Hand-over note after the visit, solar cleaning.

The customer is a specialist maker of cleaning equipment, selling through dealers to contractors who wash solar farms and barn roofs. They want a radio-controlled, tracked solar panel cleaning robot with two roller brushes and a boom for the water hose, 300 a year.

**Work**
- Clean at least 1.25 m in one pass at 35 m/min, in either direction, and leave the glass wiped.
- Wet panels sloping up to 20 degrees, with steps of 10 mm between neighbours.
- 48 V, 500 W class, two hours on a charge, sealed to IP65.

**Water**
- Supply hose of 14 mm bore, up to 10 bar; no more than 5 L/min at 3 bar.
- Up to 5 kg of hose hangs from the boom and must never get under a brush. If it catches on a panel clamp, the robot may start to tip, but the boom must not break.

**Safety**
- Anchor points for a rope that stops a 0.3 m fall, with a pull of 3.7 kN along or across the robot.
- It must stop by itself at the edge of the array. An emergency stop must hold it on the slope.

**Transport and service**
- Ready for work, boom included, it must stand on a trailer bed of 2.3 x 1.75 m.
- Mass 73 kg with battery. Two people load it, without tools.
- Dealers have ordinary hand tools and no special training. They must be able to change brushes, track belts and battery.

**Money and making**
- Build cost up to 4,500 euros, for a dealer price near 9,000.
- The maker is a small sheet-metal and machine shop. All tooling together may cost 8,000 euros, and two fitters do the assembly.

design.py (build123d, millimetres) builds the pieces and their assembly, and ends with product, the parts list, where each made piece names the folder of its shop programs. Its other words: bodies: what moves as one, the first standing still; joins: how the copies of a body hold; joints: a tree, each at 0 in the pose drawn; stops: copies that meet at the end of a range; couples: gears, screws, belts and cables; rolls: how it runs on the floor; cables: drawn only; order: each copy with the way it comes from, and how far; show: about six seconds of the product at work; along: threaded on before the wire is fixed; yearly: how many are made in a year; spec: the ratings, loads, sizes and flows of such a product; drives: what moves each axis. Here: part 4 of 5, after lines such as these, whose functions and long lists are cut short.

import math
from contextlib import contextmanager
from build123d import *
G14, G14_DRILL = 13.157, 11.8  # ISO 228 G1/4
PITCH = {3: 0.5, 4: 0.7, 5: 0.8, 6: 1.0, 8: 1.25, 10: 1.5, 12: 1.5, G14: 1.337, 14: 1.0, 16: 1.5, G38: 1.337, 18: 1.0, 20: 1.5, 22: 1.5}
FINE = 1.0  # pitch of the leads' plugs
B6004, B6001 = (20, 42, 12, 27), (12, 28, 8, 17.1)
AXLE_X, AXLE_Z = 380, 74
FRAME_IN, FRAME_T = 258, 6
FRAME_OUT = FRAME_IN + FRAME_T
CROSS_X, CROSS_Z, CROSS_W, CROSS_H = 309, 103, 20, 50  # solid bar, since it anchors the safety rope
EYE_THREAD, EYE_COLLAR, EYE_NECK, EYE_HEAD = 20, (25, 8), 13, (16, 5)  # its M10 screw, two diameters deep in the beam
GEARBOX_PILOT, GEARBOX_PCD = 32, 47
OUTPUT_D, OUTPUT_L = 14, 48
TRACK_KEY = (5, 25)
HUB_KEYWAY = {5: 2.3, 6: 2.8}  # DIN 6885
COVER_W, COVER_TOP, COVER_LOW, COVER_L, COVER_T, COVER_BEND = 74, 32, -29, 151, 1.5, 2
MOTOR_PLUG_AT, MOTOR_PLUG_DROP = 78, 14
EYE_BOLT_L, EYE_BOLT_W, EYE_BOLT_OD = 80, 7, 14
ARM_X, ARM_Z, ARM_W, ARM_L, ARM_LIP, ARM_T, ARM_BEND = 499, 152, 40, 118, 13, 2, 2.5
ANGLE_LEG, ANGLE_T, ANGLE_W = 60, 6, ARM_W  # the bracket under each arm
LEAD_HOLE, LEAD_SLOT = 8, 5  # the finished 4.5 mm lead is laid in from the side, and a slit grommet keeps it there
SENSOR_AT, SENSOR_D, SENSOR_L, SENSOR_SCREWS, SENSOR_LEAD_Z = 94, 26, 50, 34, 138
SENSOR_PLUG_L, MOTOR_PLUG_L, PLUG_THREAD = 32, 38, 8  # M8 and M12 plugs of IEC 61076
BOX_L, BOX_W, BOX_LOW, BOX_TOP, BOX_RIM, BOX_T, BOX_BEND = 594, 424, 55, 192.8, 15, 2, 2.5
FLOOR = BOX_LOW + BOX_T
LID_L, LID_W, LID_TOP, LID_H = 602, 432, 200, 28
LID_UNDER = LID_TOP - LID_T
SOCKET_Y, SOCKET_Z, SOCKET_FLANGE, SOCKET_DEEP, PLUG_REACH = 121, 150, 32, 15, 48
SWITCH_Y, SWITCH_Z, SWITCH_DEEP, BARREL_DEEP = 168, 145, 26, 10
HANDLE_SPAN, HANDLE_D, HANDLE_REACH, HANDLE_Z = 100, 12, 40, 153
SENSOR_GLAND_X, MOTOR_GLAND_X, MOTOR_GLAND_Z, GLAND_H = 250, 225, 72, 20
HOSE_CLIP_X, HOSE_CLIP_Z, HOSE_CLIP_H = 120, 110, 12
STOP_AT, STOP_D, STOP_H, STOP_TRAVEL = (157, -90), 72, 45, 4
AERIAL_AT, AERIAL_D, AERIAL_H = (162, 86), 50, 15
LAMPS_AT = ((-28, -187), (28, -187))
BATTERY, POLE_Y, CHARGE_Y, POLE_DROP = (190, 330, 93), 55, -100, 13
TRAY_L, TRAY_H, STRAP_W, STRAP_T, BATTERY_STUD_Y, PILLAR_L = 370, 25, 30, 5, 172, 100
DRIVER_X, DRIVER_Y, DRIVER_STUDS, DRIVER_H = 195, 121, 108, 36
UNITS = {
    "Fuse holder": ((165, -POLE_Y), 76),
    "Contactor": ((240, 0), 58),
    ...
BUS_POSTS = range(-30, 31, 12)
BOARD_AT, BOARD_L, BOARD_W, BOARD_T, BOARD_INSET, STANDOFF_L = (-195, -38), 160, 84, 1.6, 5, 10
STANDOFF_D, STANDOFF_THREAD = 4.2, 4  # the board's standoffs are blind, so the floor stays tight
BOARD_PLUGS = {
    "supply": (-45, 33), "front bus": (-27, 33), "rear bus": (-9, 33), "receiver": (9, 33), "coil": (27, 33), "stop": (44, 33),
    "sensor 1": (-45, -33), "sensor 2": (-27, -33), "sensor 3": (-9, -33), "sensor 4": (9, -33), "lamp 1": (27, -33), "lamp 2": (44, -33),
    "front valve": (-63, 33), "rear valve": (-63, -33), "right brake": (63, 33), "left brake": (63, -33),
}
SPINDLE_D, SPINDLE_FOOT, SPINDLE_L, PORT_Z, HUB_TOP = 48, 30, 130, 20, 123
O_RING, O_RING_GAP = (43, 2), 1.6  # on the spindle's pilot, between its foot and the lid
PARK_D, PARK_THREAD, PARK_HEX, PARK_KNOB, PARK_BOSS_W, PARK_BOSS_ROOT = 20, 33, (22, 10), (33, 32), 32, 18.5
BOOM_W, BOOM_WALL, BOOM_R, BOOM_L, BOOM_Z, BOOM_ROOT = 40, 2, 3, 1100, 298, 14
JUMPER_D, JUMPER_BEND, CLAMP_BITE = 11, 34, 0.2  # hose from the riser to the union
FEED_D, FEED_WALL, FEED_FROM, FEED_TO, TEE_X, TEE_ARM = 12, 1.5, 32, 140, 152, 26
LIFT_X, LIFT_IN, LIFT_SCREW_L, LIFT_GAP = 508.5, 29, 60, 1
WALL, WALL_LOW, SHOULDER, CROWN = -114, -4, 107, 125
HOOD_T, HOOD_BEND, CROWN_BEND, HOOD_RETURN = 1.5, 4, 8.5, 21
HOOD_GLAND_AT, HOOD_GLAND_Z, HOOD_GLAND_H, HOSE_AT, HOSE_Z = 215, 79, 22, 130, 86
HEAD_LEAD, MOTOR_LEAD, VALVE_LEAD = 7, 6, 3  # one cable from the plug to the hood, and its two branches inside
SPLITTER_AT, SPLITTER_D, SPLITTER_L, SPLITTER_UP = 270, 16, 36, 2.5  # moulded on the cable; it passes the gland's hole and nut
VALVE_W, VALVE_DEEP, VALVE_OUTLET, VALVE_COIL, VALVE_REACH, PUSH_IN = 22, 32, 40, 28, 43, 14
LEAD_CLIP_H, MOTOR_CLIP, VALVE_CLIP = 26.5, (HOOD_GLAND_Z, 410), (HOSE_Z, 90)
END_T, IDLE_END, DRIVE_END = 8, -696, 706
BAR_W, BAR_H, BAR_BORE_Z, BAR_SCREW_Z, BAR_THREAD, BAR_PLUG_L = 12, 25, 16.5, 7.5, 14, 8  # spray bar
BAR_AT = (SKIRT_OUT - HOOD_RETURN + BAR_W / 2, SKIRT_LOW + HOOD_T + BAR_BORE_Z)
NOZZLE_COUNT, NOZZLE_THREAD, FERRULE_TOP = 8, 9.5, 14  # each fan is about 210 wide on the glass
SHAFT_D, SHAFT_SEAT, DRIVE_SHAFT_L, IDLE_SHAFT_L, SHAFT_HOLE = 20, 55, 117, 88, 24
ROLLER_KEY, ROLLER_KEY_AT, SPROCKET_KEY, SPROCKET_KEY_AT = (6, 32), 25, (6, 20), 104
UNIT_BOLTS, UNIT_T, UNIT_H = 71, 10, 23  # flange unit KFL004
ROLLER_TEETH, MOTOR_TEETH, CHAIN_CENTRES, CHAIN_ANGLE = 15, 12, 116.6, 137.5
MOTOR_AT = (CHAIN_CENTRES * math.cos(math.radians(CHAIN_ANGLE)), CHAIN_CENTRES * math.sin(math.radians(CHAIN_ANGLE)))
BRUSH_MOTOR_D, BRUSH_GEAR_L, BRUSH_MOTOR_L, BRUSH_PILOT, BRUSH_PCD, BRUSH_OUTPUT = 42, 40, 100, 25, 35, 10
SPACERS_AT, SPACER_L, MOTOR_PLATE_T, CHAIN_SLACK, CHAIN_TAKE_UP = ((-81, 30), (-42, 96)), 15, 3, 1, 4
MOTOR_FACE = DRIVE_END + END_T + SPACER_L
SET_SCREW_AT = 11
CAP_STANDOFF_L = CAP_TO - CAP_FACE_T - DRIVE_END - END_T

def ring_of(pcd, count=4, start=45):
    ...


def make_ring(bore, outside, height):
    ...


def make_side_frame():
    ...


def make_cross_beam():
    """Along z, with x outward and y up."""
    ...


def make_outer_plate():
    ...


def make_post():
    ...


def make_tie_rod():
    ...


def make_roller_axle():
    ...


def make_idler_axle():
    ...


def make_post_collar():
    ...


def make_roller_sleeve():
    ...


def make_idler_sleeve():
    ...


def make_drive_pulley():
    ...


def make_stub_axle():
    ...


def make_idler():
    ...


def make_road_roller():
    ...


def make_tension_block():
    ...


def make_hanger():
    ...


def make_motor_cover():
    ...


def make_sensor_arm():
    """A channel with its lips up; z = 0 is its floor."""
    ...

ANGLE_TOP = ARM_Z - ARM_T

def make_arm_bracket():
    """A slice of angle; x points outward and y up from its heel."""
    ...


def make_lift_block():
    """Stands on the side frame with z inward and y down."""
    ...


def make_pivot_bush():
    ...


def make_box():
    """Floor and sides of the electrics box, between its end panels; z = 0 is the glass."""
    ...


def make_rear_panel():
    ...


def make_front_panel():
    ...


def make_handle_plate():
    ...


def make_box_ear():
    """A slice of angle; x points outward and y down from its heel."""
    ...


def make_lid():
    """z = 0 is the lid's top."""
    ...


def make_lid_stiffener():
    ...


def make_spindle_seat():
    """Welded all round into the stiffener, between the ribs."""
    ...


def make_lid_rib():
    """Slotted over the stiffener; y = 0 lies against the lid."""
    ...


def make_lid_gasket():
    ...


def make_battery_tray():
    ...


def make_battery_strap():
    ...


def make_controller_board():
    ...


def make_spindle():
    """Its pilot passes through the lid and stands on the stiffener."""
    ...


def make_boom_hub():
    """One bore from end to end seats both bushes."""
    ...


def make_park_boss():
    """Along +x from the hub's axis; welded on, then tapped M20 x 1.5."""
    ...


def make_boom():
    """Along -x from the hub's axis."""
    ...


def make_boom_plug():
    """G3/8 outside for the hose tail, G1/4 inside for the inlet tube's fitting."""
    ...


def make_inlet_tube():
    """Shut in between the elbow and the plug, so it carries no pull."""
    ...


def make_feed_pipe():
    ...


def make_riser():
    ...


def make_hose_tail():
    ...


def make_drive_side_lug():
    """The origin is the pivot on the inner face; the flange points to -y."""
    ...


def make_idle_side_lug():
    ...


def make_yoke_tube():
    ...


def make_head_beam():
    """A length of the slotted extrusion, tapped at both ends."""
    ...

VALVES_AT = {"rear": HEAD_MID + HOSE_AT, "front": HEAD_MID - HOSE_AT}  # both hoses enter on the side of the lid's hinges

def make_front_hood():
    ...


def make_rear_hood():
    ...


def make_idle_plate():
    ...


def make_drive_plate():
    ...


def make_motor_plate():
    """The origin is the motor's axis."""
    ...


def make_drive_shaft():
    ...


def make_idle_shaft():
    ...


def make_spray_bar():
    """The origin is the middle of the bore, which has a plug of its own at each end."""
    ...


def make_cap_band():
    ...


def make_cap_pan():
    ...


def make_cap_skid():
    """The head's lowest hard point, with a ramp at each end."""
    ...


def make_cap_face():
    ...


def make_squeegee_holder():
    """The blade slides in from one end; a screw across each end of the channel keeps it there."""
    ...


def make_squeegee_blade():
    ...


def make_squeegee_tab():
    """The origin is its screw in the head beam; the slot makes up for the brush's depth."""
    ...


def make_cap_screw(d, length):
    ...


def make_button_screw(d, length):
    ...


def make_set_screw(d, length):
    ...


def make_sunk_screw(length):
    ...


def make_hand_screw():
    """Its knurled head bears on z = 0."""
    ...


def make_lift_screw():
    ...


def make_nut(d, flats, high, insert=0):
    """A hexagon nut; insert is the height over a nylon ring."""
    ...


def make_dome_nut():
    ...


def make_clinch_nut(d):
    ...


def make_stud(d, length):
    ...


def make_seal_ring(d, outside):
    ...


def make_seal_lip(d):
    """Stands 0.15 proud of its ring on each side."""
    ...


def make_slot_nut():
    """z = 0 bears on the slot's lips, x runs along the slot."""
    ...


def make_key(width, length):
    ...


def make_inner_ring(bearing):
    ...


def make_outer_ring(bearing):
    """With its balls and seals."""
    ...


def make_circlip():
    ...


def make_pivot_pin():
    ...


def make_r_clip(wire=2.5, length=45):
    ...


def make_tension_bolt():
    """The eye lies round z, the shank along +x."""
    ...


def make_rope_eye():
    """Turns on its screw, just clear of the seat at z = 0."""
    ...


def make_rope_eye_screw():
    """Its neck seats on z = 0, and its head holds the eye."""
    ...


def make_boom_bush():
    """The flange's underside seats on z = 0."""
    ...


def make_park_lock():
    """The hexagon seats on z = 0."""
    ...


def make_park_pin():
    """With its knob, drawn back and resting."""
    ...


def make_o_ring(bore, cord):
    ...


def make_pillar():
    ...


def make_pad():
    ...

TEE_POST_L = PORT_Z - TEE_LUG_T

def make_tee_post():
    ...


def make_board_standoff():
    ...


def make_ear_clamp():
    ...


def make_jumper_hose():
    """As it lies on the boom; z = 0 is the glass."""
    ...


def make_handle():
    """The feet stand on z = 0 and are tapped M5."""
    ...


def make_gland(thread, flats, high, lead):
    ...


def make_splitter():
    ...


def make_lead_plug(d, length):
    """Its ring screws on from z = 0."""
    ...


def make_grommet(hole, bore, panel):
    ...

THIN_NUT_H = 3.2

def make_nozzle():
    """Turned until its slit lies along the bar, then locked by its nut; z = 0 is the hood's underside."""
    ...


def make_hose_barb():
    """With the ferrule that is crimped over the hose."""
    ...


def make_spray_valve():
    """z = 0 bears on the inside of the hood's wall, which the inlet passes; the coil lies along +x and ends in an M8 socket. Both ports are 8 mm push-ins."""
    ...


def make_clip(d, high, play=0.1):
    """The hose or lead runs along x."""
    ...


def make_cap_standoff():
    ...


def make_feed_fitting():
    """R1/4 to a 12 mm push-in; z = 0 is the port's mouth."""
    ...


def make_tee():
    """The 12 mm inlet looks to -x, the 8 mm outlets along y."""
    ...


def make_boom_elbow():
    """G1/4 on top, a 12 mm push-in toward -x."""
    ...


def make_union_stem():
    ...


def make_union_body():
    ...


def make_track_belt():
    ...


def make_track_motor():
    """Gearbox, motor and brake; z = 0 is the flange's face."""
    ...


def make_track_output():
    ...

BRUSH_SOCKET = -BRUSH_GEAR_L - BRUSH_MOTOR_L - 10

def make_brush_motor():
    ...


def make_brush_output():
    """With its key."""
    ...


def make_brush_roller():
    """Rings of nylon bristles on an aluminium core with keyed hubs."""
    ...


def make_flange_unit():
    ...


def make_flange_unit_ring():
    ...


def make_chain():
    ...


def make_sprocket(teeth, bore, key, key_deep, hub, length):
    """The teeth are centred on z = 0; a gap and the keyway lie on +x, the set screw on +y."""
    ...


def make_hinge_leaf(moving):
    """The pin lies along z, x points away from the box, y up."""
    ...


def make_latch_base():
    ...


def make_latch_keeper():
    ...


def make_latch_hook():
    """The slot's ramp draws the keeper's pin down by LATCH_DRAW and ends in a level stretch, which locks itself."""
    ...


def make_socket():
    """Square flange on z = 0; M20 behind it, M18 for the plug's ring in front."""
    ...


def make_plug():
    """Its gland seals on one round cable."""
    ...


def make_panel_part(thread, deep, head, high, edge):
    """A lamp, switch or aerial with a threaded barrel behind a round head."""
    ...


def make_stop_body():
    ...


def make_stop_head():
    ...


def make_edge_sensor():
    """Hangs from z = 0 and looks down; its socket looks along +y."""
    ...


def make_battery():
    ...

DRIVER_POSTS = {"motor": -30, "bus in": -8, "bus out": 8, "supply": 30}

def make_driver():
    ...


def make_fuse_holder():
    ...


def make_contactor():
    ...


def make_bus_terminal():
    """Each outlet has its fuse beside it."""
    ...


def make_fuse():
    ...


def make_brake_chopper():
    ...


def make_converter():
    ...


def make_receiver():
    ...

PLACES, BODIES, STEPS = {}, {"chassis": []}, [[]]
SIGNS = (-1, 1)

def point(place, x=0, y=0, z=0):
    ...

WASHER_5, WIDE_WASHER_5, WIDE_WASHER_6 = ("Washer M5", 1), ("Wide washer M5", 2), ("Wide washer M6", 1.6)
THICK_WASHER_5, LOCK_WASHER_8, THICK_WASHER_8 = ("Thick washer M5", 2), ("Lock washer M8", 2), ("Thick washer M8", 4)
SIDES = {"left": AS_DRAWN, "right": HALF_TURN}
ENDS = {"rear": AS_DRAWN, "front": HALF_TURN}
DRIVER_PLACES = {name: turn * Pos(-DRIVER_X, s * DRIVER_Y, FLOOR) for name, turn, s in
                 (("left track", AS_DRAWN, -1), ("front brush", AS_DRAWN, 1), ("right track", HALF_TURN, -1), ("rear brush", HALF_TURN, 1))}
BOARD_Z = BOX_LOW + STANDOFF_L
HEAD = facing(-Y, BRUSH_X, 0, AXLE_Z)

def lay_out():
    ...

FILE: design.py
def placed(piece, part):
    return [place * part for place in PLACES[piece]]


lay_out()

if __name__ == "__main__":
    assembly = Compound(children=[
        *placed("Side frame", make_side_frame()),  # Side frame
        *placed("Cross beam", make_cross_beam()),  # Cross beam
        *placed("Pivot bush", make_pivot_bush()),  # Pivot bush
        *placed("Outer plate", make_outer_plate()),  # Outer plate
        *placed("Post", make_post()),  # Post
        *placed("Post collar", make_post_collar()),  # Post collar
        *placed("Tie rod", make_tie_rod()),  # Tie rod
        *placed("Drive pulley", make_drive_pulley()),  # Drive pulley
        *placed("Stub axle", make_stub_axle()),  # Stub axle
        *placed("Idler", make_idler()),  # Idler
        *placed("Idler axle", make_idler_axle()),  # Idler axle
        *placed("Tension block", make_tension_block()),  # Tension block
        *placed("Hanger", make_hanger()),  # Hanger
        *placed("Road roller", make_road_roller()),  # Road roller
        *placed("Roller axle", make_roller_axle()),  # Roller axle
        *placed("Motor cover", make_motor_cover()),  # Motor cover
        *placed("Sensor arm", make_sensor_arm()),  # Sensor arm
        *placed("Box", make_box()),  # Box
        *placed("Front panel", make_front_panel()),  # Front panel
        *placed("Rear panel", make_rear_panel()),  # Rear panel
        *placed("Battery tray", make_battery_tray()),  # Battery tray
        *placed("Battery strap", make_battery_strap()),  # Battery strap
        *placed("Controller board", make_controller_board()),  # Controller board
        *placed("Lid", make_lid()),  # Lid
        *placed("Lid stiffener", make_lid_stiffener()),  # Lid stiffener
        *placed("Lid gasket", make_lid_gasket()),  # Lid gasket
        *placed("Spindle", make_spindle()),  # Spindle
        *placed("Feed pipe", make_feed_pipe()),  # Feed pipe
        *placed("Boom hub", make_boom_hub()),  # Boom hub
        *placed("Boom", make_boom()),  # Boom
        *placed("Boom plug", make_boom_plug()),  # Boom plug
        *placed("Inlet tube", make_inlet_tube()),  # Inlet tube
        *placed("Riser", make_riser()),  # Riser
        *placed("Drive side lug", make_drive_side_lug()),  # Drive side lug
        *placed("Idle side lug", make_idle_side_lug()),  # Idle side lug
        *placed("Yoke tube", make_yoke_tube()),  # Yoke tube
        *placed("Head beam", make_head_beam()),  # Head beam
        *placed("Front hood", make_front_hood()),  # Front hood
        *placed("Rear hood", make_rear_hood()),  # Rear hood
        *placed("Idle plate", make_idle_plate()),  # Idle plate
        *placed("Drive plate", make_drive_plate()),  # Drive plate
        *placed("Motor plate", make_motor_plate()),  # Motor plate
        *placed("Drive shaft", make_drive_shaft()),  # Drive shaft
        *placed("Idle shaft", make_idle_shaft()),  # Idle shaft
        *placed("Spray bar", make_spray_bar()),  # Spray bar
        *placed("Cap band", make_cap_band()),  # Cap band
        *placed("Cap pan", make_cap_pan()),  # Cap pan
        *placed("Cap face", make_cap_face()),  # Cap face
        *placed("Squeegee holder", make_squeegee_holder()),  # Squeegee holder
        *placed("Squeegee blade", make_squeegee_blade()),  # Squeegee blade
        *placed("Arm bracket", make_arm_bracket()),  # Arm bracket
        *placed("Roller sleeve", make_roller_sleeve()),  # Roller sleeve
        *placed("Idler sleeve", make_idler_sleeve()),  # Idler sleeve
        *placed("Handle plate", make_handle_plate()),  # Handle plate
        *placed("Spindle seat", make_spindle_seat()),  # Spindle seat
        *placed("Box ear", make_box_ear()),  # Box ear
        *placed("Lid rib", make_lid_rib()),  # Lid rib
        *placed("Park boss", make_park_boss()),  # Park boss
        *placed("Hose tail", make_hose_tail()),  # Hose tail
        *placed("Lift block", make_lift_block()),  # Lift block
        *placed("Cap skid", make_cap_skid()),  # Cap skid
        *placed("Squeegee tab", make_squeegee_tab()),  # Squeegee tab
        *placed("Track belt", make_track_belt()),  # Track belt
        *placed("Track motor", make_track_motor()),  # Track motor
        *placed("Track motor shaft", make_track_output()),  # Track motor shaft
        *placed("Brush motor", make_brush_motor()),  # Brush motor
        *placed("Brush motor shaft", make_brush_output()),  # Brush motor shaft
        *placed("Brush roller", make_brush_roller()),  # Brush roller
        *placed("Chain", make_chain()),  # Chain
        *placed("Roller sprocket", make_sprocket(ROLLER_TEETH, SHAFT_D, 6, HUB_KEYWAY[6], 34, 25)),  # Roller sprocket
        *placed("Motor sprocket", make_sprocket(MOTOR_TEETH, BRUSH_OUTPUT, 3, 1.4, 25, 22)),  # Motor sprocket
        *placed("Flange unit", make_flange_unit()),  # Flange unit
        *placed("Flange unit ring", make_flange_unit_ring()),  # Flange unit ring
        *placed("Bearing 6004 inner ring", make_inner_ring(B6004)),  # Bearing 6004 inner ring
        *placed("Bearing 6004 outer ring", make_outer_ring(B6004)),  # Bearing 6004 outer ring
        *placed("Bearing 6001 inner ring", make_inner_ring(B6001)),  # Bearing 6001 inner ring
        *placed("Bearing 6001 outer ring", make_outer_ring(B6001)),  # Bearing 6001 outer ring
        *placed("Boom bush", make_boom_bush()),  # Boom bush
        *placed("Key 5x5x25", make_key(*TRACK_KEY)),  # Key 5x5x25
        *placed("Key 6x6x32", make_key(*ROLLER_KEY)),  # Key 6x6x32
        *placed("Key 6x6x20", make_key(*SPROCKET_KEY)),  # Key 6x6x20
        *placed("Tension bolt", make_tension_bolt()),  # Tension bolt
        *placed("Pivot pin", make_pivot_pin()),  # Pivot pin
        *placed("R-clip", make_r_clip()),  # R-clip
        *placed("Circlip", make_circlip()),  # Circlip
        *placed("Rope eye", make_rope_eye()),  # Rope eye
        *placed("Rope eye screw", make_rope_eye_screw()),  # Rope eye screw
        *placed("Park lock", make_park_lock()),  # Park lock
        *placed("Park pin", make_park_pin()),  # Park pin
        *placed("Spindle seal", make_o_ring(*O_RING)),  # Spindle seal
        *placed("Battery pillar", make_pillar()),  # Battery pillar
        *placed("Battery pad", make_pad()),  # Battery pad
        *placed("Tee post", make_tee_post()),  # Tee post
        *placed("Jumper hose", make_jumper_hose()),  # Jumper hose
        *placed("Ear clamp", make_ear_clamp()),  # Ear clamp
        *placed("Vent", make_panel_part(12, BARREL_DEEP, 17, 6, 2)),  # Vent
        *placed("Handle", make_handle()),  # Handle
        *placed("Slot nut", make_slot_nut()),  # Slot nut
        *placed("Motor spacer", make_ring(5.3, 10, SPACER_L)),  # Motor spacer
        *placed("Cap standoff", make_cap_standoff()),  # Cap standoff
        *placed("Nozzle", make_nozzle()),  # Nozzle
        *placed("Hose barb", make_hose_barb()),  # Hose barb
        *placed("Feed fitting", make_feed_fitting()),  # Feed fitting
        *placed("Tee", make_tee()),  # Tee
        *placed("Boom elbow", make_boom_elbow()),  # Boom elbow
        *placed("Union stem", make_union_stem()),  # Union stem
        *placed("Union body", make_union_body()),  # Union body
        *placed("Cable gland M12", make_gland(12, 15, GLAND_H, 6.4)),  # Cable gland M12
        *placed("Cable gland M20", make_gland(20, 24, HOOD_GLAND_H, HEAD_LEAD)),  # Cable gland M20
        *placed("Panel nut M12", make_nut(12, 15, 3)),  # Panel nut M12
        *placed("Panel nut M14", make_nut(14, 17, 3)),  # Panel nut M14
        *placed("Panel nut M16", make_nut(16, 20, 3)),  # Panel nut M16
        *placed("Panel nut M20", make_nut(20, 24, 3)),  # Panel nut M20
        *placed("Panel nut M22", make_nut(22, 27, 3)),  # Panel nut M22
        *placed("Lead grommet", make_grommet(LEAD_HOLE, 5, ANGLE_T)),  # Lead grommet
        *placed("Spray valve", make_spray_valve()),  # Spray valve
        *placed("Hinge box leaf", make_hinge_leaf(False)),  # Hinge box leaf
        *placed("Hinge lid leaf", make_hinge_leaf(True)),  # Hinge lid leaf
        *placed("Latch base", make_latch_base()),  # Latch base
        *placed("Latch hook", make_latch_hook()),  # Latch hook
        *placed("Latch keeper", make_latch_keeper()),  # Latch keeper
        *placed("Socket", make_socket()),  # Socket
        *placed("Charging socket", make_socket()),  # Charging socket
        *placed("Head plug", make_plug()),  # Head plug
        *placed("Socket cap", make_plug()),  # Socket cap
        *placed("Main switch", make_panel_part(16, SWITCH_DEEP, 20, 4, 1.5)),  # Main switch
        *placed("Status lamp", make_panel_part(12, BARREL_DEEP, 15, 6, 5)),  # Status lamp
        *placed("Aerial", make_panel_part(12, BARREL_DEEP, AERIAL_D, AERIAL_H, 3)),  # Aerial
        *placed("Stop switch", make_stop_body()),  # Stop switch
        *placed("Stop button", make_stop_head()),  # Stop button
        *placed("Edge sensor", make_edge_sensor()),  # Edge sensor
        *placed("Sensor plug", make_lead_plug(8, SENSOR_PLUG_L)),  # Sensor plug
        *placed("Motor plug", make_lead_plug(12, MOTOR_PLUG_L)),  # Motor plug
        *placed("Valve plug", make_lead_plug(8, SENSOR_PLUG_L)),  # Valve plug
        *placed("Cable splitter", make_splitter()),  # Cable splitter
        *placed("Battery", make_battery()),  # Battery
        *placed("Motor driver", make_driver()),  # Motor driver
        *placed("Fuse holder", make_fuse_holder()),  # Fuse holder
        *placed("Contactor", make_contactor()),  # Contactor
        *placed("Bus terminal", make_bus_terminal()),  # Bus terminal
        *placed("Fuse 15 A", make_fuse()),  # Fuse 15 A
        *placed("Fuse 7.5 A", make_fuse()),  # Fuse 7.5 A
        *placed("Brake chopper", make_brake_chopper()),  # Brake chopper
        *placed("Converter", make_converter()),  # Converter
        *placed("Receiver", make_receiver()),  # Receiver
        *placed("Cap screw M4x10", make_cap_screw(4, 10)),  # Cap screw M4x10
        *placed("Cap screw M4x25", make_cap_screw(4, 25)),  # Cap screw M4x25
        *placed("Cap screw M5x10", make_cap_screw(5, 10)),  # Cap screw M5x10
        *placed("Cap screw M5x12", make_cap_screw(5, 12)),  # Cap screw M5x12
        *placed("Cap screw M5x14", make_cap_screw(5, 14)),  # Cap screw M5x14
        *placed("Cap screw M5x16", make_cap_screw(5, 16)),  # Cap screw M5x16
        *placed("Cap screw M5x25", make_cap_screw(5, 25)),  # Cap screw M5x25
        *placed("Cap screw M6x16", make_cap_screw(6, 16)),  # Cap screw M6x16
        *placed("Cap screw M6x20", make_cap_screw(6, 20)),  # Cap screw M6x20
        *placed("Cap screw M8x20", make_cap_screw(8, 20)),  # Cap screw M8x20
        *placed("Cap screw M8x25", make_cap_screw(8, 25)),  # Cap screw M8x25
        *placed("Cap screw M8x35", make_cap_screw(8, 35)),  # Cap screw M8x35
        *placed("Black screw M4x10", make_cap_screw(4, 10)),  # Black screw M4x10
        *placed("Black screw M5x20", make_cap_screw(5, 20)),  # Black screw M5x20
        *placed("Black screw M5x10", make_button_screw(5, 10)),  # Black screw M5x10
        *placed("Black screw M5x12", make_button_screw(5, 12)),  # Black screw M5x12
        *placed("Black screw M5x25", make_button_screw(5, 25)),  # Black screw M5x25
        *placed("Button screw M3x5", make_button_screw(3, 5)),  # Button screw M3x5
        *placed("Button screw M4x8", make_button_screw(4, 8)),  # Button screw M4x8
        *placed("Button screw M4x10", make_button_screw(4, 10)),  # Button screw M4x10
        *placed("Button screw M5x8", make_button_screw(5, 8)),  # Button screw M5x8
        *placed("Button screw M5x30", make_button_screw(5, 30)),  # Button screw M5x30
        *placed("Hand screw M6x12", make_hand_screw()),  # Hand screw M6x12
        *placed("Button screw M6x16", make_button_screw(6, 16)),  # Button screw M6x16
        *placed("Set screw M5x6", make_set_screw(5, 6)),  # Set screw M5x6
        *placed("Bar plug", make_set_screw(6, BAR_PLUG_L)),  # Bar plug
        *placed("Sunk screw M4x10", make_sunk_screw(10)),  # Sunk screw M4x10
        *placed("Lift screw", make_lift_screw()),  # Lift screw
        *placed("Nut M6", make_nut(6, 10, 5.2)),  # Nut M6
        *placed("Nut M8", make_nut(8, 13, 6.8)),  # Nut M8
        *placed("Thin nut M6", make_nut(6, 10, THIN_NUT_H)),  # Thin nut M6
        *placed("Lock nut M4", make_nut(4, 7, 3.2, 5)),  # Lock nut M4
        *placed("Dome nut M4", make_dome_nut()),  # Dome nut M4
        *placed("Washer M5", make_ring(5.3, 10, WASHER_5[1])),  # Washer M5
        *placed("Washer M12", make_ring(13, 24, 2.5)),  # Washer M12
        *placed("Bonded seal M5 ring", make_seal_ring(5, 10)),  # Bonded seal M5 ring
        *placed("Bonded seal M5 lip", make_seal_lip(5)),  # Bonded seal M5 lip
        *placed("Hose clip", make_clip(8, HOSE_CLIP_H)),  # Hose clip
        *placed("Lead clip", make_clip(6, LEAD_CLIP_H)),  # Lead clip
        *placed("Splitter clip", make_clip(SPLITTER_D, LEAD_CLIP_H, 0)),  # Splitter clip
        *placed("Wide washer M5", make_ring(5.5, 18, WIDE_WASHER_5[1])),  # Wide washer M5
        *placed("Thick washer M5", make_ring(5.3, 15, THICK_WASHER_5[1])),  # Thick washer M5
        *placed("Lock washer M8", make_ring(8.7, 13.5, LOCK_WASHER_8[1])),  # Lock washer M8
        *placed("Wide washer M6", make_ring(6.4, 18, WIDE_WASHER_6[1])),  # Wide washer M6
        *placed("Thick washer M8", make_ring(8.4, 21, THICK_WASHER_8[1])),  # Thick washer M8
        *placed("Clinch nut M4", make_clinch_nut(4)),  # Clinch nut M4
        *placed("Clinch nut M5", make_clinch_nut(5)),  # Clinch nut M5
        *placed("Stud M4x10", make_stud(4, 10)),  # Stud M4x10
        *placed("Stud M4x12", make_stud(4, 12)),  # Stud M4x12
        *placed("Stud M4x15", make_stud(4, 15)),  # Stud M4x15
        *placed("Stud M4x18", make_stud(4, 18)),  # Stud M4x18
        *placed("Stud M6x16", make_stud(6, 16)),  # Stud M6x16
        *placed("Board standoff", make_board_standoff()),  # Board standoff
    ])

# ---------------------------------------------------------------- the product

PLATE, SHEET, PROFILE = "aluminium 6061-T6", "aluminium 5052-H32", "aluminium 6063-T6"
STAINLESS, ACETAL = "stainless steel 304", "acetal (POM)"
BLACK, ANODISED, HOOD_GREY, LID_GREY = "black paint", "black anodised", "#646668 paint", "#6a6a6a paint"
TRACK_MOTOR = "brushless gear motor 48 V 200 W, 3000 rpm, 30:1 planetary, with Hall sensors, shaft seal and 1 N m spring brake 12 V 7 W, IP65"
BRUSH_MOTOR = "brushless gear motor 48 V 100 W, 3000 rpm, 10:1 planetary, with Hall sensors, shaft seal and M12 socket, IP65"
FLANGE_UNIT = "flange bearing unit KFL004, sealed, stainless insert"
BEARING_6004 = "deep groove ball bearing 6004-2RS C3, 20 x 42 x 12, sealed, stainless"
BEARING_6001 = "deep groove ball bearing 6001-2RS C3, 12 x 28 x 8, sealed, stainless"
UNION = "rotary water union G1/4, 10 bar"
LID_HINGE = "cranked torque hinge 60 x 48, 10 N m, with a stop at 100 degrees"
LID_LATCH = "cam hook latch with a friction pivot, draws 3.5 mm, 500 N"
PARK_LOCK = "index plunger M20 x 1.5, hardened 12 mm pin, 10 mm travel, with rest position, stainless"
ROPE_EYE = "swivel eye bolt M10 x 20, rated 400 kg in every direction, breaks at 16 kN, alloy steel, black zinc flake"
STOP_SWITCH = "emergency stop switch 22 mm, latching palm button, lit 12 V, 1 NC 3 A, IP65, with its panel gasket"


def made(folder, material, finish):
    return {"folder": folder, "material": material, "finish": finish}


def standard(name, finish="stainless steel"):
    return {"bought": name, "finish": finish, "material": STAINLESS}


def bought(name, finish, material, grams, *threads, **more):
    return {"bought": name, "finish": finish, "material": material, "grams": grams, **({"threads": list(threads)} if threads else {}), **more}


def female(d, start, end, x=0, y=0):
    return {"male": False, "d": d, "pitch": PITCH[d], "from": [x, y, start], "to": [x, y, end]}


def male(d, start, end):
    return {**female(d, start, end), "male": True}


def radial(d, inner, outer, z):
    return {**female(d, 0, 0), "from": [0, outer, z], "to": [0, inner, z]}


def fine(thread, **more):
    return {**thread, "pitch": FINE, **more}


PIECES = {
    "Side frame": made("side_frame", PLATE, ANODISED),
    "Cross beam": made("cross_beam", PLATE, ANODISED),
    "Pivot bush": made("pivot_bush", ACETAL, "black plastic"),
    "Outer plate": made("outer_plate", SHEET, BLACK),
    "Post": made("post", PLATE, ANODISED),
    "Post collar": made("post_collar", PLATE, "aluminium"),
    "Tie rod": made("tie_rod", PLATE, ANODISED),
    "Drive pulley": made("drive_pulley", PLATE, ANODISED),
    "Stub axle": made("stub_axle", STAINLESS, "stainless steel"),
    "Idler": made("idler", PLATE, ANODISED),
    "Idler axle": made("idler_axle", STAINLESS, "stainless steel"),
    "Tension block": made("tension_block", PLATE, "aluminium"),
    "Hanger": made("hanger", SHEET, ANODISED),
    "Road roller": made("road_roller", PLATE, ANODISED),
    "Roller axle": made("roller_axle", STAINLESS, "stainless steel"),
    "Motor cover": made("motor_cover", SHEET, BLACK),
    "Sensor arm": made("sensor_arm", SHEET, BLACK),
    "Box": made("box", SHEET, BLACK),
    "Front panel": made("front_panel", SHEET, BLACK),
    "Rear panel": made("rear_panel", SHEET, BLACK),
    "Battery tray": made("battery_tray", SHEET, "aluminium"),
    "Battery strap": made("battery_strap", SHEET, BLACK),
    "Controller board": made("controller_board", "FR4", "green"),
    "Lid": made("lid", SHEET, LID_GREY),
    "Lid stiffener": made("lid_stiffener", SHEET, LID_GREY),
    "Lid gasket": made("lid_gasket", "foam", "black foam"),
    "Spindle": made("spindle", PLATE, ANODISED),
    "Feed pipe": made("feed_pipe", PROFILE, ANODISED),
    "Boom hub": made("boom_hub", PLATE, BLACK),
    "Boom": made("boom", PLATE, BLACK),
    "Boom plug": made("boom_plug", PLATE, ANODISED),
    "Inlet tube": made("inlet_tube", PROFILE, "aluminium"),
    "Riser": made("riser", STAINLESS, "stainless steel"),
    "Drive side lug": made("drive_side_lug", SHEET, BLACK),
    "Idle side lug": made("idle_side_lug", SHEET, BLACK),
    "Yoke tube": made("yoke_tube", PROFILE, BLACK),
    "Head beam": made("head_beam", PROFILE, ANODISED),
    "Front hood": made("front_hood", SHEET, HOOD_GREY),
    "Rear hood": made("rear_hood", SHEET, HOOD_GREY),
    "Idle plate": made("idle_plate", PLATE, ANODISED),
    "Drive plate": made("drive_plate", PLATE, ANODISED),
    "Motor plate": made("motor_plate", PLATE, "aluminium"),
    "Drive shaft": made("drive_shaft", STAINLESS, "stainless steel"),
    "Idle shaft": made("idle_shaft", STAINLESS, "stainless steel"),
    "Spray bar": made("spray_bar", PROFILE, ANODISED),
    "Cap band": made("cap_band", SHEET, HOOD_GREY),
    "Cap pan": made("cap_pan", SHEET, HOOD_GREY),
    "Cap face": made("cap_face", SHEET, BLACK),
    "Squeegee holder": made("squeegee_holder", PROFILE, ANODISED),
    "Squeegee blade": made("squeegee_blade", "rubber EPDM", "black rubber"),
    "Arm bracket": made("arm_bracket", PLATE, ANODISED),
    "Roller sleeve": made("roller_sleeve", ACETAL, "black plastic"),
    "Idler sleeve": made("idler_sleeve", PLATE, ANODISED),
    "Handle plate": made("handle_plate", SHEET, BLACK),
    "Spindle seat": made("spindle_seat", SHEET, LID_GREY),
    "Box ear": made("box_ear", PROFILE, BLACK),
    "Lid rib": made("lid_rib", SHEET, LID_GREY),
    "Park boss": made("park_boss", PLATE, BLACK),
    "Hose tail": made("hose_tail", STAINLESS, "stainless steel"),
    "Lift block": made("lift_block", PLATE, ANODISED),
    "Cap skid": made("cap_skid", ACETAL, "black plastic"),
    "Squeegee tab": made("squeegee_tab", SHEET, ANODISED),
    "Track belt": bought("timing belt T10-1920, 85 wide, with guide ridge and ribbed wet-grip rubber tread, 30 Shore A", "#2b2b2b rubber", "rubber", 2300, flexible=True),
    "Track motor": bought(TRACK_MOTOR, "black paint", "steel", 2350, *[female(5, 0, -10, x, y) for x, y in ring_of(GEARBOX_PCD)]),
    "Track motor shaft": bought(TRACK_MOTOR, "steel", "steel", 150, female(5, OUTPUT_L, OUTPUT_L - 16)),
    "Brush motor": bought(BRUSH_MOTOR, "black paint", "steel", 1050, fine(male(12, BRUSH_SOCKET + PLUG_THREAD, BRUSH_SOCKET)), *[female(4, 0, -8, x, y) for x, y in ring_of(BRUSH_PCD)]),
    "Brush motor shaft": bought(BRUSH_MOTOR, "steel", "steel", 45),
    "Brush roller": bought("roller brush 180 x 1400, nylon bristles 0.2 on an aluminium core with 20 mm keyed hubs", "#1c1c1c plastic", "PA6", 3900),
    "Chain": bought("roller chain ISO 606 06B-1, 38 links, stainless", "stainless steel", STAINLESS, 150),
    "Roller sprocket": bought("sprocket 06B-1, 15 teeth, bore 20 with keyway, stainless", "stainless steel", STAINLESS, 125, radial(5, SHAFT_D / 2, 17, SET_SCREW_AT)),
    "Motor sprocket": bought("sprocket 06B-1, 12 teeth, bore 10 with keyway, stainless", "stainless steel", STAINLESS, 90, radial(5, BRUSH_OUTPUT / 2, 12.5, SET_SCREW_AT)),
    "Flange unit": bought(FLANGE_UNIT, "black paint", "zinc", 105),
    "Flange unit ring": bought(FLANGE_UNIT, "stainless steel", "stainless steel 420", 55, radial(5, SHAFT_D / 2, 16, UNIT_H - 4)),
    "Bearing 6004 inner ring": bought(BEARING_6004, "stainless steel", "stainless steel 440C", 26),
    "Bearing 6004 outer ring": bought(BEARING_6004, "stainless steel", "stainless steel 440C", 43),
    "Bearing 6001 inner ring": bought(BEARING_6001, "stainless steel", "stainless steel 440C", 8),
    "Bearing 6001 outer ring": bought(BEARING_6001, "stainless steel", "stainless steel 440C", 14),
    "Boom bush": bought("flanged plain bush 35 x 39 x 26, flange 47, plastic", "dark grey plastic", "filled PA6 with solid lubricant", 10.3),
    "Key 5x5x25": bought("parallel key DIN 6885 A 5 x 5 x 25, stainless", "stainless steel", STAINLESS, 5),
    "Key 6x6x32": bought("parallel key DIN 6885 A 6 x 6 x 32, stainless", "stainless steel", STAINLESS, 9),
    "Key 6x6x20": bought("parallel key DIN 6885 A 6 x 6 x 20, stainless", "stainless steel", STAINLESS, 5),
    "Tension bolt": bought("eye bolt DIN 444 LB M6 x 80", "stainless steel", STAINLESS, 23, {"male": True, "d": 6, "pitch": 1, "from": [20, 0, 0], "to": [EYE_BOLT_L, 0, 0]}),
    "Pivot pin": bought("clevis pin ISO 2341 B 12 x 28", "stainless steel", STAINLESS, 33),
    "R-clip": bought("R-clip 2.5 x 45 for a 12 mm pin", "stainless steel", "stainless spring steel 301", 4, flexible=True),
    "Circlip": bought("external circlip DIN 471 35 x 1.5, stainless", "stainless steel", "stainless spring steel 301", 4, flexible=True),
    "Rope eye": bought(ROPE_EYE, "blackened steel", "alloy steel 42CrMo4", 80),
    "Rope eye screw": bought(ROPE_EYE, "blackened steel", "alloy steel 42CrMo4", 28, male(10, 0, -EYE_THREAD)),
    "Park lock": bought(PARK_LOCK, "blackened steel", STAINLESS, 66, male(PARK_D, 0, -PARK_THREAD)),
    "Park pin": bought(PARK_LOCK, "black plastic", "stainless steel 420", 66),
    "Spindle seal": {"bought": "ORING 43x2", "finish": "black rubber", "material": "rubber EPDM"},
    "Battery pillar": bought("hexagon standoff M6 x 100, female-female, 10 across flats", "aluminium", "aluminium", 21, female(6, 0, 15), female(6, PILLAR_L, PILLAR_L - 15)),
    "Battery pad": bought("self-adhesive EPDM foam pad 30 x 50 x 10", "black foam", "foam", 2),
    "Tee post": bought("blind self-clinching standoff M4 x 16", "stainless steel", STAINLESS, 4, female(4, TEE_POST_L, TEE_POST_L - 8)),
    "Jumper hose": bought("polyurethane hose 11 x 8, 10 bar", "clear", "TPU", 20, flexible=True, tube=JUMPER_D),
    "Ear clamp": bought("stepless ear clamp 9.6 to 11.3 for hose", "stainless steel", STAINLESS, 1.5),
    "Vent": bought("membrane vent plug M12 x 1.5, IP68, with its O-ring", "black plastic", "PA6", 2, male(12, 0, -BARREL_DEEP)),
    "Handle": bought("bow handle 100 x 12, tapped M5", "#3a3a3a paint", "aluminium", 50, *[female(5, 0, 12, s * HANDLE_SPAN / 2) for s in SIGNS]),
    "Slot nut": bought("slot nut M5 for slot 6, stainless", "stainless steel", STAINLESS, 3, female(5, 1, -3.6)),
    "Motor spacer": bought("spacer sleeve 10 x 5.3 x 15", "aluminium", "aluminium", 2.3),
    "Cap standoff": bought("hexagon standoff M5 x 60, male and female, stainless", "stainless steel", STAINLESS, 25, male(5, 0, -END_T), female(5, CAP_STANDOFF_L, CAP_STANDOFF_L - 10)),
    "Nozzle": bought("flat jet nozzle M6, 120 degrees, 0.5 l/min at 3 bar, stainless", "stainless steel", STAINLESS, 4, male(6, THIN_NUT_H + 1, -9)),
    "Hose barb": bought("hose tail M6 with crimp ferrule for hose 8 x 5, stainless", "stainless steel", STAINLESS, 6, male(6, 0, -6)),

    "Feed fitting": bought("push-in fitting R1/4 to 12 mm", "black plastic", "brass", 28, male(G14, 0, -8)),
    "Tee": bought("push-in reducing tee 12 to 2 x 8 mm, with mounting lug", "black plastic", "PBT", 20),
    "Boom elbow": bought("push-in elbow G1/4 female to 12 mm", "black plastic", "PBT", 35, female(G14, BOOM_W / 2 - BOOM_WALL, BOOM_W / 2 - BOOM_WALL - 12)),
    "Union stem": bought(UNION, "stainless steel", STAINLESS, 45, male(G14, 0, -10)),
    "Union body": bought(UNION, "stainless steel", STAINLESS, 130),
    "Cable gland M12": bought("cable gland M12 x 1.5 for 3.5 to 6.5 mm, IP68, with its sealing ring", "black plastic", "PA6", 4, male(12, 0, -8)),
    "Cable gland M20": bought("cable gland M20 x 1.5 for 6 to 12 mm, IP68, with its sealing ring", "black plastic", "PA6", 10, male(20, 0, -8)),
    "Panel nut M12": bought("panel nut M12 x 1.5", "nickel", "brass", 2, female(12, 0, 3)),
    "Panel nut M14": bought("panel nut M14 x 1", "nickel", "brass", 3, female(14, 0, 3)),
    "Panel nut M16": bought("panel nut M16 x 1.5", "nickel", "brass", 4, female(16, 0, 3)),
    "Panel nut M20": bought("panel nut M20 x 1.5", "nickel", "brass", 5, female(20, 0, 3)),
    "Panel nut M22": bought("panel nut M22 x 1.5", "nickel", "brass", 6, female(22, 0, 3)),
    "Lead grommet": bought("slit rubber grommet for an 8 mm hole, 5 mm bore, 6 mm panel", "black rubber", "rubber", 0.5, flexible=True),
    "Spray valve": bought("solenoid water valve, normally shut, 12 V 5 W, 10 bar, 8 mm push-ins, M14 x 1 bulkhead inlet with a 0.25 mm strainer, M8 socket, IP67", "#3a3a3a plastic", "PA6", 110, male(14, 0, PUSH_IN),
                          {"male": True, "d": 8, "pitch": FINE, "from": [VALVE_REACH, 0, -LEAD_CLIP_H], "to": [VALVE_REACH + PLUG_THREAD, 0, -LEAD_CLIP_H]}),
    "Hinge box leaf": bought(LID_HINGE, "black paint", "zinc", 156),
    "Hinge lid leaf": bought(LID_HINGE, "black paint", "zinc", 75),
    "Latch base": bought(LID_LATCH, "blackened steel", STAINLESS, 28),
    "Latch hook": bought(LID_LATCH, "blackened steel", STAINLESS, 24),
    "Latch keeper": bought("keeper with a 6 mm pin for the cam hook latch", "blackened steel", STAINLESS, 22),
    "Socket": bought("circular panel socket M20, 10 poles, 10 A, IP68, with its panel gasket", "black plastic", "PA6", 18, male(20, 0, -SOCKET_DEEP), male(18, 4, 13)),
    "Charging socket": bought("circular panel socket M20, 2 poles, 20 A, IP68, with its panel gasket", "black plastic", "PA6", 18, male(20, 0, -SOCKET_DEEP), male(18, 4, 13)),
    "Head plug": bought("circular plug, 10 poles, 10 A, for one cable of 6 to 8 mm, IP68", "#4a4a4a plastic", "PA6", 26, female(18, 4, 13)),
    "Socket cap": bought("sealing cap for the circular socket", "#4a4a4a plastic", "PA6", 16, female(18, 4, 13)),
    "Main switch": bought("latching push switch 16 mm, 60 V 3 A, IP67, with its O-ring", "black plastic", "PA6", 14, male(16, 0, -SWITCH_DEEP)),
    "Status lamp": bought("pilot lamp 12 mm, LED, 12 V 15 mA, IP67, with its O-ring", "chrome", "brass", 8, male(12, 0, -BARREL_DEEP)),
    "Aerial": bought("puck aerial 2.4 GHz, IP67, with its panel gasket", "#707070 plastic", "ABS", 40, male(12, 0, -BARREL_DEEP)),
    "Stop switch": bought(STOP_SWITCH, "#b8b8b8 plastic", "PC", 90, male(22, 0, -20)),
    "Stop button": bought(STOP_SWITCH, "#e8100c plastic", "PC", 40),
    "Edge sensor": bought("ultrasonic edge sensor 12 V 25 mA, NPN output, 30 to 300 mm, M8 socket, IP67", "black plastic", "PBT", 55,
                          fine(radial(8, SENSOR_D - PLUG_THREAD, SENSOR_D, SENSOR_LEAD_Z - ANGLE_TOP), male=True), *[female(4, 0, -6, 0, s * SENSOR_SCREWS / 2) for s in SIGNS]),
    "Sensor plug": bought("moulded plug M8, 3 poles, IP67", "black plastic", "TPU", 6, fine(female(8, 0, PLUG_THREAD))),
    "Motor plug": bought("moulded plug M12, 3 power and 5 signal poles, 8 A, IP67", "black plastic", "TPU", 14, fine(female(12, 0, PLUG_THREAD))),
    "Valve plug": bought("moulded plug M8, 2 poles, IP67", "black plastic", "TPU", 6, fine(female(8, 0, PLUG_THREAD))),
    "Cable splitter": bought("moulded cable splitter 16 x 36, 10 cores into 8 and 2, IP67", "black plastic", "TPU", 9),
    "Battery": bought("lithium battery 48 V 25 Ah, 13S, with protection board, thermistor and fused charging port", "#25303c plastic", "lithium cells", 8000),
    "Motor driver": bought("brushless motor driver 20 to 75 V, 10 A, 20 A peak, RS-485, with inrush limiter", "black paint", "aluminium", 280),
    "Fuse holder": bought("fuse holder 58 V with a 30 A and a 2 A fuse", "black plastic", "PA6", 60),
    "Contactor": bought("DC contactor 72 V 50 A, coil 12 V 3 W", "black plastic", "PA6", 190),
    "Bus terminal": bought("two-pole distribution block 58 V 60 A with five fused outlets, shrouded", "#8a8a8a plastic", "PA6", 125),
    "Fuse 15 A": bought("mini blade fuse 15 A, 58 V DC, breaks 1 kA", "blue plastic", "PA6", 0.6),
    "Fuse 7.5 A": bought("mini blade fuse 7.5 A, 58 V DC, breaks 1 kA", "brown plastic", "PA6", 0.6),
    "Brake chopper": bought("brake chopper 58 V with its resistor, 25 W, 500 W for 2 s", "aluminium", "aluminium", 110),
    "Converter": bought("DC converter 36 to 72 V in, 12 V 5 A out", "aluminium", "aluminium", 120),
    "Receiver": bought("radio receiver 2.4 GHz, 5 V 60 mA, serial output", "black plastic", "ABS", 30),
    "Cap screw M4x10": standard("ISO4762 M4x10"),
    "Cap screw M4x25": standard("ISO4762 M4x25"),
    "Cap screw M5x10": standard("ISO4762 M5x10"),
    "Cap screw M5x12": standard("ISO4762 M5x12"),
    "Cap screw M5x14": standard("ISO4762 M5x14"),
    "Cap screw M5x16": standard("ISO4762 M5x16"),
    "Cap screw M5x25": standard("ISO4762 M5x25"),
    "Cap screw M6x16": standard("ISO4762 M6x16"),
    "Cap screw M6x20": standard("ISO4762 M6x20"),
    "Cap screw M8x20": standard("ISO4762 M8x20"),
    "Cap screw M8x25": standard("ISO4762 M8x25"),
    "Cap screw M8x35": standard("ISO4762 M8x35"),
    "Black screw M4x10": standard("ISO4762 M4x10", "blackened steel"),
    "Black screw M5x20": standard("ISO4762 M5x20", "blackened steel"),
    "Black screw M5x10": standard("ISO7380 M5x10", "blackened steel"),
    "Black screw M5x12": standard("ISO7380 M5x12", "blackened steel"),
    "Black screw M5x25": standard("ISO7380 M5x25", "blackened steel"),
    "Button screw M3x5": standard("ISO7380 M3x5"),
    "Button screw M4x8": standard("ISO7380 M4x8", "blackened steel"),
    "Button screw M4x10": standard("ISO7380 M4x10", "blackened steel"),
    "Button screw M5x8": standard("ISO7380 M5x8", "blackened steel"),
    "Button screw M5x30": standard("ISO7380 M5x30"),
    "Hand screw M6x12": bought("knurled hand screw M6 x 12, head 16 x 14, stainless", "stainless steel", STAINLESS, 23, male(6, 0, -12)),
    "Button screw M6x16": standard("ISO7380 M6x16"),
    "Set screw M5x6": standard("ISO4026 M5x6"),
    "Bar plug": standard(f"ISO4026 M6x{BAR_PLUG_L}"),
    "Sunk screw M4x10": standard("ISO10642 M4x10"),
    "Lift screw": standard(f"ISO4017 M8x{LIFT_SCREW_L}", "blackened steel"),
    "Nut M6": standard("ISO4032 M6"),
    "Nut M8": standard("ISO4032 M8", "blackened steel"),
    "Thin nut M6": standard("ISO4035 M6"),
    "Lock nut M4": standard("ISO10511 M4"),
    "Dome nut M4": standard("DIN1587 M4", "blackened steel"),
    "Washer M5": standard("ISO7089 M5"),
    "Washer M12": standard("ISO7089 M12"),
    "Bonded seal M5 ring": bought("bonded seal M5, 5.7 x 10 x 1, nitrile, 400 bar", "stainless steel", STAINLESS, 0.3),
    "Bonded seal M5 lip": bought("bonded seal M5, 5.7 x 10 x 1, nitrile, 400 bar", "black rubber", "rubber NBR", 0.03),
    "Hose clip": bought("self-adhesive clip for 8 mm tube", "black plastic", "PA6", 1.5),
    "Lead clip": bought("self-adhesive stand-off clip for leads to 6 mm", "black plastic", "PA6", 2),
    "Splitter clip": bought("self-adhesive stand-off clip for 16 mm", "black plastic", "PA6", 4),
    "Wide washer M5": bought("wide washer DIN 440 5.5 x 18 x 2", "stainless steel", STAINLESS, 3.6),
    "Thick washer M5": bought("thick washer DIN 7349 5.3 x 15 x 2", "blackened steel", STAINLESS, 2.4),
    "Lock washer M8": bought("wedge-locking washer pair 8.7 x 13.5 x 2", "stainless steel", STAINLESS, 1.2),
    "Wide washer M6": bought("large washer ISO 7093 6.4 x 18 x 1.6", "stainless steel", STAINLESS, 2.8),
    "Thick washer M8": bought("thick washer DIN 7349 8.4 x 21 x 4", "stainless steel", STAINLESS, 9.2),
    "Clinch nut M4": standard("CLINCH M4"),
    "Clinch nut M5": standard("CLINCH M5"),
    "Stud M4x10": standard("STUD M4x10"),
    "Stud M4x12": standard("STUD M4x12"),
    "Stud M4x15": standard("STUD M4x15"),
    "Stud M4x18": standard("STUD M4x18"),
    "Stud M6x16": standard("STUD M6x16"),
    "Board standoff": bought("blind self-clinching standoff M3 x 10", "stainless steel", STAINLESS, 0.9, female(3, STANDOFF_L, STANDOFF_L - STANDOFF_THREAD)),
}

# Electrics and water
# 48 V rail: battery (25 Ah, 40 A) > 30 A fuse > contactor (50 A) > distribution block, in 6 mm2; minus runs straight to the block.
#   Block > a fuse for each branch > four drivers (10 A, 20 A peak), each in 2 x 1.5 mm2: 15 A for a track, 7.5 A for a brush.
#   Block > 7.5 A fuse > brake chopper (8.6 A for 2 s), in 2 x 0.75 mm2; it holds the rail at 58 V when the contactor is open. All these leads bear 105 C.
#   The charging socket has its own keying and goes to the pack's fused charging port.
#   The pack reaches 54.6 V, so nothing needs an earth. The drivers and the chopper are cooled by the box's floor.
#   Track motors (200 W, 11 A peak): phases and Hall sensors from their drivers; the brake's two cores leave the same cable at its gland for the board.
#   Brush motors (100 W, 5 A peak): phases and Hall sensors from their drivers to a socket for each head. One 7 mm cable (3 x 0.5, 2 x 0.25 and 5 x 0.14 mm2)
#   runs from its plug through the hood's gland to a moulded splitter; from there 8 cores go to the motor's plug and 2 to the spray valve's.
# 12 V rail: 2 A fuse > main switch > converter (5 A) > controller board. It feeds, by one transistor each, the contactor's coil (0.25 A), two brakes (0.6 A each),
#   two spray valves (0.4 A each, through the heads' plugs), two status lamps and the stop button's lamp; and four edge sensors (25 mA each, NPN, one input each).
# 5 V rail: regulator on the board (1 A) > processor, RS-485 line to the drivers (two daisy chains), radio receiver with its aerial.
# Stop button: the contactor's coil and both brakes are fed through its break contact, so it cuts all four drives and the brakes fall in,
#   whatever the processor, the drivers or a motor that runs downhill do.
# The leads of sensors and heads are made up on the bench with their glands on them: inner plugs and splitter pass the gland's hole and nut.
#   A sensor's lead is then laid sideways into the slot of its bracket.
# Water, turned on at the tap, 10 bar at most: hose tail > inlet tube > riser > PU hose 11 x 8 > rotary union > spindle > tee > PU hose 8 x 5 to each head >
#   strainer and spray valve > spray bar > 8 nozzles, 4 l/min at 3 bar. Only the leading head's valve is open, so the squeegee follows the water either way.

CABLES = []
BEND = 3.2  # radius of a cable's bends, in diameters
LANE = 248  # between box and side frame
BRAKE_LEAD_Z = 131


def along(d, body, *corners):
    """Points of a cable that runs straight from corner to corner on one body."""
    corners = [Vector(*corner) for corner in corners]
    ways = [(b - a).normalized() for a, b in zip(corners, corners[1:])]
    points = [(corners[0], ways[0])]
    for corner, before, after in zip(corners[1:], ways, ways[1:]):
        back = BEND * d * math.tan(math.radians(before.get_angle(after)) / 2)
        points += [(corner - before * back, before), (corner + after * back, after)]
    return [[body, [round(v, 2) for v in at], [round(v, 4) + 0 for v in way]] for at, way in points + [(corners[-1], ways[-1])]]


def cable(d, *runs, finish="black rubber"):
    """runs: (body, corners); between two runs the cable hangs free."""
    CABLES.append({"d": d, "finish": finish, "through": [p for body, corners in runs for p in along(d, body, *corners)]})


def wire(d, *corners, finish="black rubber"):
    cable(d, ("chassis", corners), finish=finish)


def rise(terminal, z):
    """Up from a terminal to the height z."""
    return [terminal, (*terminal[:2], z)]


def arch(d, start, end, z, *by, **more):
    wire(d, *rise(start, z), *[(x, y, z) for x, y in by], *rise(end, z)[::-1], **more)


def terminal(unit, x, top, y=0):
    return UNITS[unit][0][0] + x, UNITS[unit][0][1] + y, FLOOR + top


def driver_post(driver, post):
    return tuple(point(DRIVER_PLACES[driver], DRIVER_POSTS[post], 0, DRIVER_H))


def board_plug(name):
    return BOARD_AT[0] + BOARD_PLUGS[name][0], BOARD_AT[1] + BOARD_PLUGS[name][1], BOARD_Z + BOARD_T + 7


def turned(turn, *corners):
    return [point(turn, *corner) for corner in corners]


def wire_supply():
    red = {"finish": "red rubber"}
    pole_x, pole_z = BATTERY[0] / 2 + 5, FLOOR + BOX_T + BATTERY[2] - POLE_DROP
    fuse_in, minus = terminal("Fuse holder", -20, 25), terminal("Bus terminal", BUS_POSTS[0], 25)
    wire(6, (pole_x, -POLE_Y, pole_z), *rise(fuse_in, pole_z)[::-1], **red)
    wire(6, (pole_x, POLE_Y, pole_z), *rise(minus, pole_z)[::-1])
    arch(6, terminal("Fuse holder", 20, 25), terminal("Contactor", 0, 65, -11), 150, **red)
    arch(6, terminal("Contactor", 0, 65, 11), terminal("Bus terminal", BUS_POSTS[5], 25), 150, **red)
    feeds = {"left track": (116, (122, 15), (122, -203), (-165, -203)), "front brush": (120, (140, 180), (-165, 180)), "rear brush": (120,), "right track": (120,)}
    for post, (driver, way) in zip(BUS_POSTS[1:], feeds.items()):
        arch(6.5, terminal("Bus terminal", post, 25), driver_post(driver, "supply"), *way)
    arch(5, terminal("Bus terminal", BUS_POSTS[5], 25, 13), terminal("Brake chopper", 0, 30), 104)
    back = SWITCH_DEEP - BOX_L / 2
    wire(3, *rise(terminal("Fuse holder", 0, 25), 100), (112, -25, 100), (112, 190, 100), (-195, 190, 100), (-238, SWITCH_Y + 4, SWITCH_Z + 4), (back, SWITCH_Y + 4, SWITCH_Z + 4), **red)
    wire(3, (back, SWITCH_Y - 4, SWITCH_Z - 4), (-255, SWITCH_Y - 4, SWITCH_Z - 4), (-255, 135, 110), *rise(terminal("Converter", -15, 30), 110)[::-1], **red)
    arch(3, terminal("Bus terminal", BUS_POSTS[0], 25, 13), terminal("Converter", 0, 30), 106, (120, 90), (120, 197), (-125, 197), (-125, 78), (-240, 78))
    arch(3.5, terminal("Converter", 15, 30), board_plug("supply"), 102)
    wire(6, (SOCKET_DEEP - BOX_L / 2, -SOCKET_Y, SOCKET_Z), (-240, -SOCKET_Y, SOCKET_Z), (-140, CHARGE_Y, pole_z), (-pole_x, CHARGE_Y, pole_z))


def wire_controls():
    grey = {"finish": "grey rubber"}
    arch(3.5, board_plug("front bus"), driver_post("front brush", "bus in"), 114, **grey)
    arch(3.5, driver_post("front brush", "bus out"), driver_post("right track", "bus in"), 111, (-187, 188), (203, 188), **grey)
    arch(3.5, board_plug("rear bus"), driver_post("left track", "bus in"), 108, (-213, -71), **grey)
    arch(3.5, driver_post("left track", "bus out"), driver_post("rear brush", "bus in"), 106, (-187, -194), (203, -194), **grey)
    arch(3.5, board_plug("receiver"), terminal("Receiver", -12, 21), 94, **grey)
    arch(3.5, board_plug("coil"), terminal("Contactor", -14, 60), 162, (-112, 100), (-112, 170), (-50, 192), (226, 192), **grey)
    ways = {  # to each corner's gland: the height over the board, and the corners after it
        (-1, -1): (128, (-250, -100, 128)),
        (-1, 1): (126, (-240, 100, 126), (-240, 150, 126)),
        (1, 1): (SENSOR_LEAD_Z, (-120, 10, SENSOR_LEAD_Z), (-120, 186, SENSOR_LEAD_Z)),
        (1, -1): (100, (-140, -95, 100), (-140, -188, 100), (165, -188, 100), (215, -186, SENSOR_LEAD_Z)),
    }
    for number, ((i, j), (z, *by)) in enumerate(ways.items(), 1):
        outward = [(SENSOR_GLAND_X, 186), (SENSOR_GLAND_X, LANE), (ARM_X, LANE), (ARM_X, FRAME_OUT + SENSOR_AT - SENSOR_D + PLUG_THREAD - SENSOR_PLUG_L)]
        wire(4.5, *rise(board_plug(f"sensor {number}"), z), *by, *[(i * x, j * y, SENSOR_LEAD_Z) for x, y in outward])


def wire_lid():
    """Each lead crosses to the lid in a loop that hangs beside the hinges."""
    under = LID_TOP - BARREL_DEEP
    for number, ((x, y), hang) in enumerate(zip(LAMPS_AT, (-182, -174)), 1):
        cable(3, ("chassis", [*rise(board_plug(f"lamp {number}"), 178), (x - 140, hang, 178), (x - 140, hang, 164)]), ("lid", [(x, y, under - 10), (x, y, under)]))
    cable(4.5, ("chassis", [*rise(board_plug("stop"), 164), (-104, -40, 164), (-104, -140, 164), (-135, -203, 168), (0, -203, 168), (25, -200, 150)]),
          ("lid", [(STOP_AT[0], -176, 165), (STOP_AT[0], -176, 182), (STOP_AT[0], STOP_AT[1] - 11, 182)]))
    cable(2.8, ("chassis", [*rise(terminal("Receiver", 12, 21), 153), (-122, 20, 153), (-122, -196, 153), (-40, -196, 153), (-25, -195, 143)]),
          ("lid", [(110, -178, 164), (110, -178, 186), (110, -92, 186), (110, -62, 165), (110, AERIAL_AT[1], 165), (*AERIAL_AT, 165), (*AERIAL_AT, under)]))


def wire_motors():
    for side, turn in SIDES.items():
        plug, gland = (COVER_W / 2 - 3 - AXLE_X, MOTOR_PLUG_AT - FRAME_IN, AXLE_Z - MOTOR_PLUG_DROP), (-MOTOR_GLAND_X, -LANE - 5, MOTOR_GLAND_Z)
        under_beam = [(-CROSS_X - 14, plug[1], plug[2]), (-CROSS_X - 14, gland[1] + 3, plug[2]), (-CROSS_X + 30, gland[1], plug[2])]
        inside = [(gland[0], -178, gland[2]), (gland[0], -178, 118), (gland[0], -DRIVER_Y, 118), (gland[0], -DRIVER_Y, FLOOR + DRIVER_H)]
        wire(6.4, *turned(turn, plug, *under_beam, gland, *inside))
        branch = turned(turn, (4.7 - MOTOR_GLAND_X, 8 - BOX_W / 2, MOTOR_GLAND_Z), (4.7 - MOTOR_GLAND_X, -182, MOTOR_GLAND_Z), (4.7 - MOTOR_GLAND_X, -182, BRAKE_LEAD_Z))
        wire(3, *branch, *[(-128, 182, BRAKE_LEAD_Z)] * (side == "right"), *rise(board_plug(f"{side} brake"), BRAKE_LEAD_Z)[::-1])
    to_board = {"front": [(-258, SOCKET_Y, 156)], "rear": [(262, -SOCKET_Y, 156), (262, -178, 147), (200, -178, 124), (100, -182, 124), (-190, -182, 124)]}
    for end, turn in ENDS.items():
        socket = point(turn, BOX_L / 2 - SOCKET_DEEP, -SOCKET_Y, SOCKET_Z)
        wire(6, *rise(driver_post(f"{end} brush", "motor"), SOCKET_Z), socket)
        wire(3, (*socket[:2], 156), *to_board[end], *rise(board_plug(f"{end} valve"), to_board[end][-1][2])[::-1])
        wire_head(end, turn)


def wire_head(end, turn):
    body, x = f"{end} head", WALL + HOOD_T + LEAD_CLIP_H
    near, far = SPLITTER_AT - SPLITTER_L / 2, SPLITTER_AT + SPLITTER_L / 2
    plug = turned(turn, *[(BOX_L / 2 + PLUG_REACH + out, -SOCKET_Y, SOCKET_Z) for out in (-4, 6)])
    sag = turned(turn, (440, -190, 105), (450, -195, 105))
    hood = turned(turn * HEAD, (WALL - HOOD_GLAND_H - 8, HOOD_GLAND_Z, HOOD_GLAND_AT), (x, HOOD_GLAND_Z, HOOD_GLAND_AT), (x, HOOD_GLAND_Z, near))
    cable(HEAD_LEAD, ("chassis", plug), ("chassis", sag), (body, hood))
    cable(MOTOR_LEAD, (body, turned(turn * HEAD, (x, HOOD_GLAND_Z, far), (*MOTOR_AT, MOTOR_FACE + BRUSH_SOCKET + PLUG_THREAD - MOTOR_PLUG_L))))
    cable(VALVE_LEAD, (body, turned(turn * HEAD, (x, HOSE_Z, near), (x, HOSE_Z, VALVES_AT[end] + VALVE_REACH + SENSOR_PLUG_L))))


def lay_hoses():
    clear, z = {"finish": "clear"}, LID_UNDER + PORT_Z
    lane = -BOX_W / 2 - HOSE_CLIP_H
    beside_box = [(310, 137), (288, 137), (245, HOSE_CLIP_Z), (-245, HOSE_CLIP_Z), (-288, 137), (-400, 137)]
    ways = {
        "rear": (-1, [(335, -2 * TEE_ARM, z), (345, -215, 180), (385, -215, 180)], []),  # leaves the lid near the hinges, so that the lid opens
        "front": (1, [(318, 2 * TEE_ARM, z), (318, 0, 190), (318, -110, 184), (328, -135, 178)], [("chassis", [(x, lane, up) for x, up in beside_box])]),
    }
    for end, (s, over_edge, on_chassis) in ways.items():
        head, at, inside = ENDS[end] * HEAD, VALVES_AT[end], WALL + HOOD_T
        on_lid = [(TEE_X, s * TEE_ARM, z), (TEE_X, 2 * s * TEE_ARM, z), *over_edge]
        cable(8, ("lid", on_lid), *on_chassis, (f"{end} head", turned(head, (WALL - 20, HOSE_Z, at), (inside, HOSE_Z, at))), **clear)
        crown = CROWN - HOOD_T - HOSE_CLIP_H
        over_brush = [(inside + VALVE_OUTLET - PUSH_IN, HOSE_Z), (-62, HOSE_Z), (-26, crown), (22, crown), (84, 88), (BAR_AT[0], BAR_AT[1] + BAR_H - BAR_BORE_Z + FERRULE_TOP)]
        cable(8, (f"{end} head", turned(head, *[(x, y, at) for x, y in over_brush])), **clear)


wire_supply()
wire_controls()
wire_lid()
wire_motors()
lay_hoses()
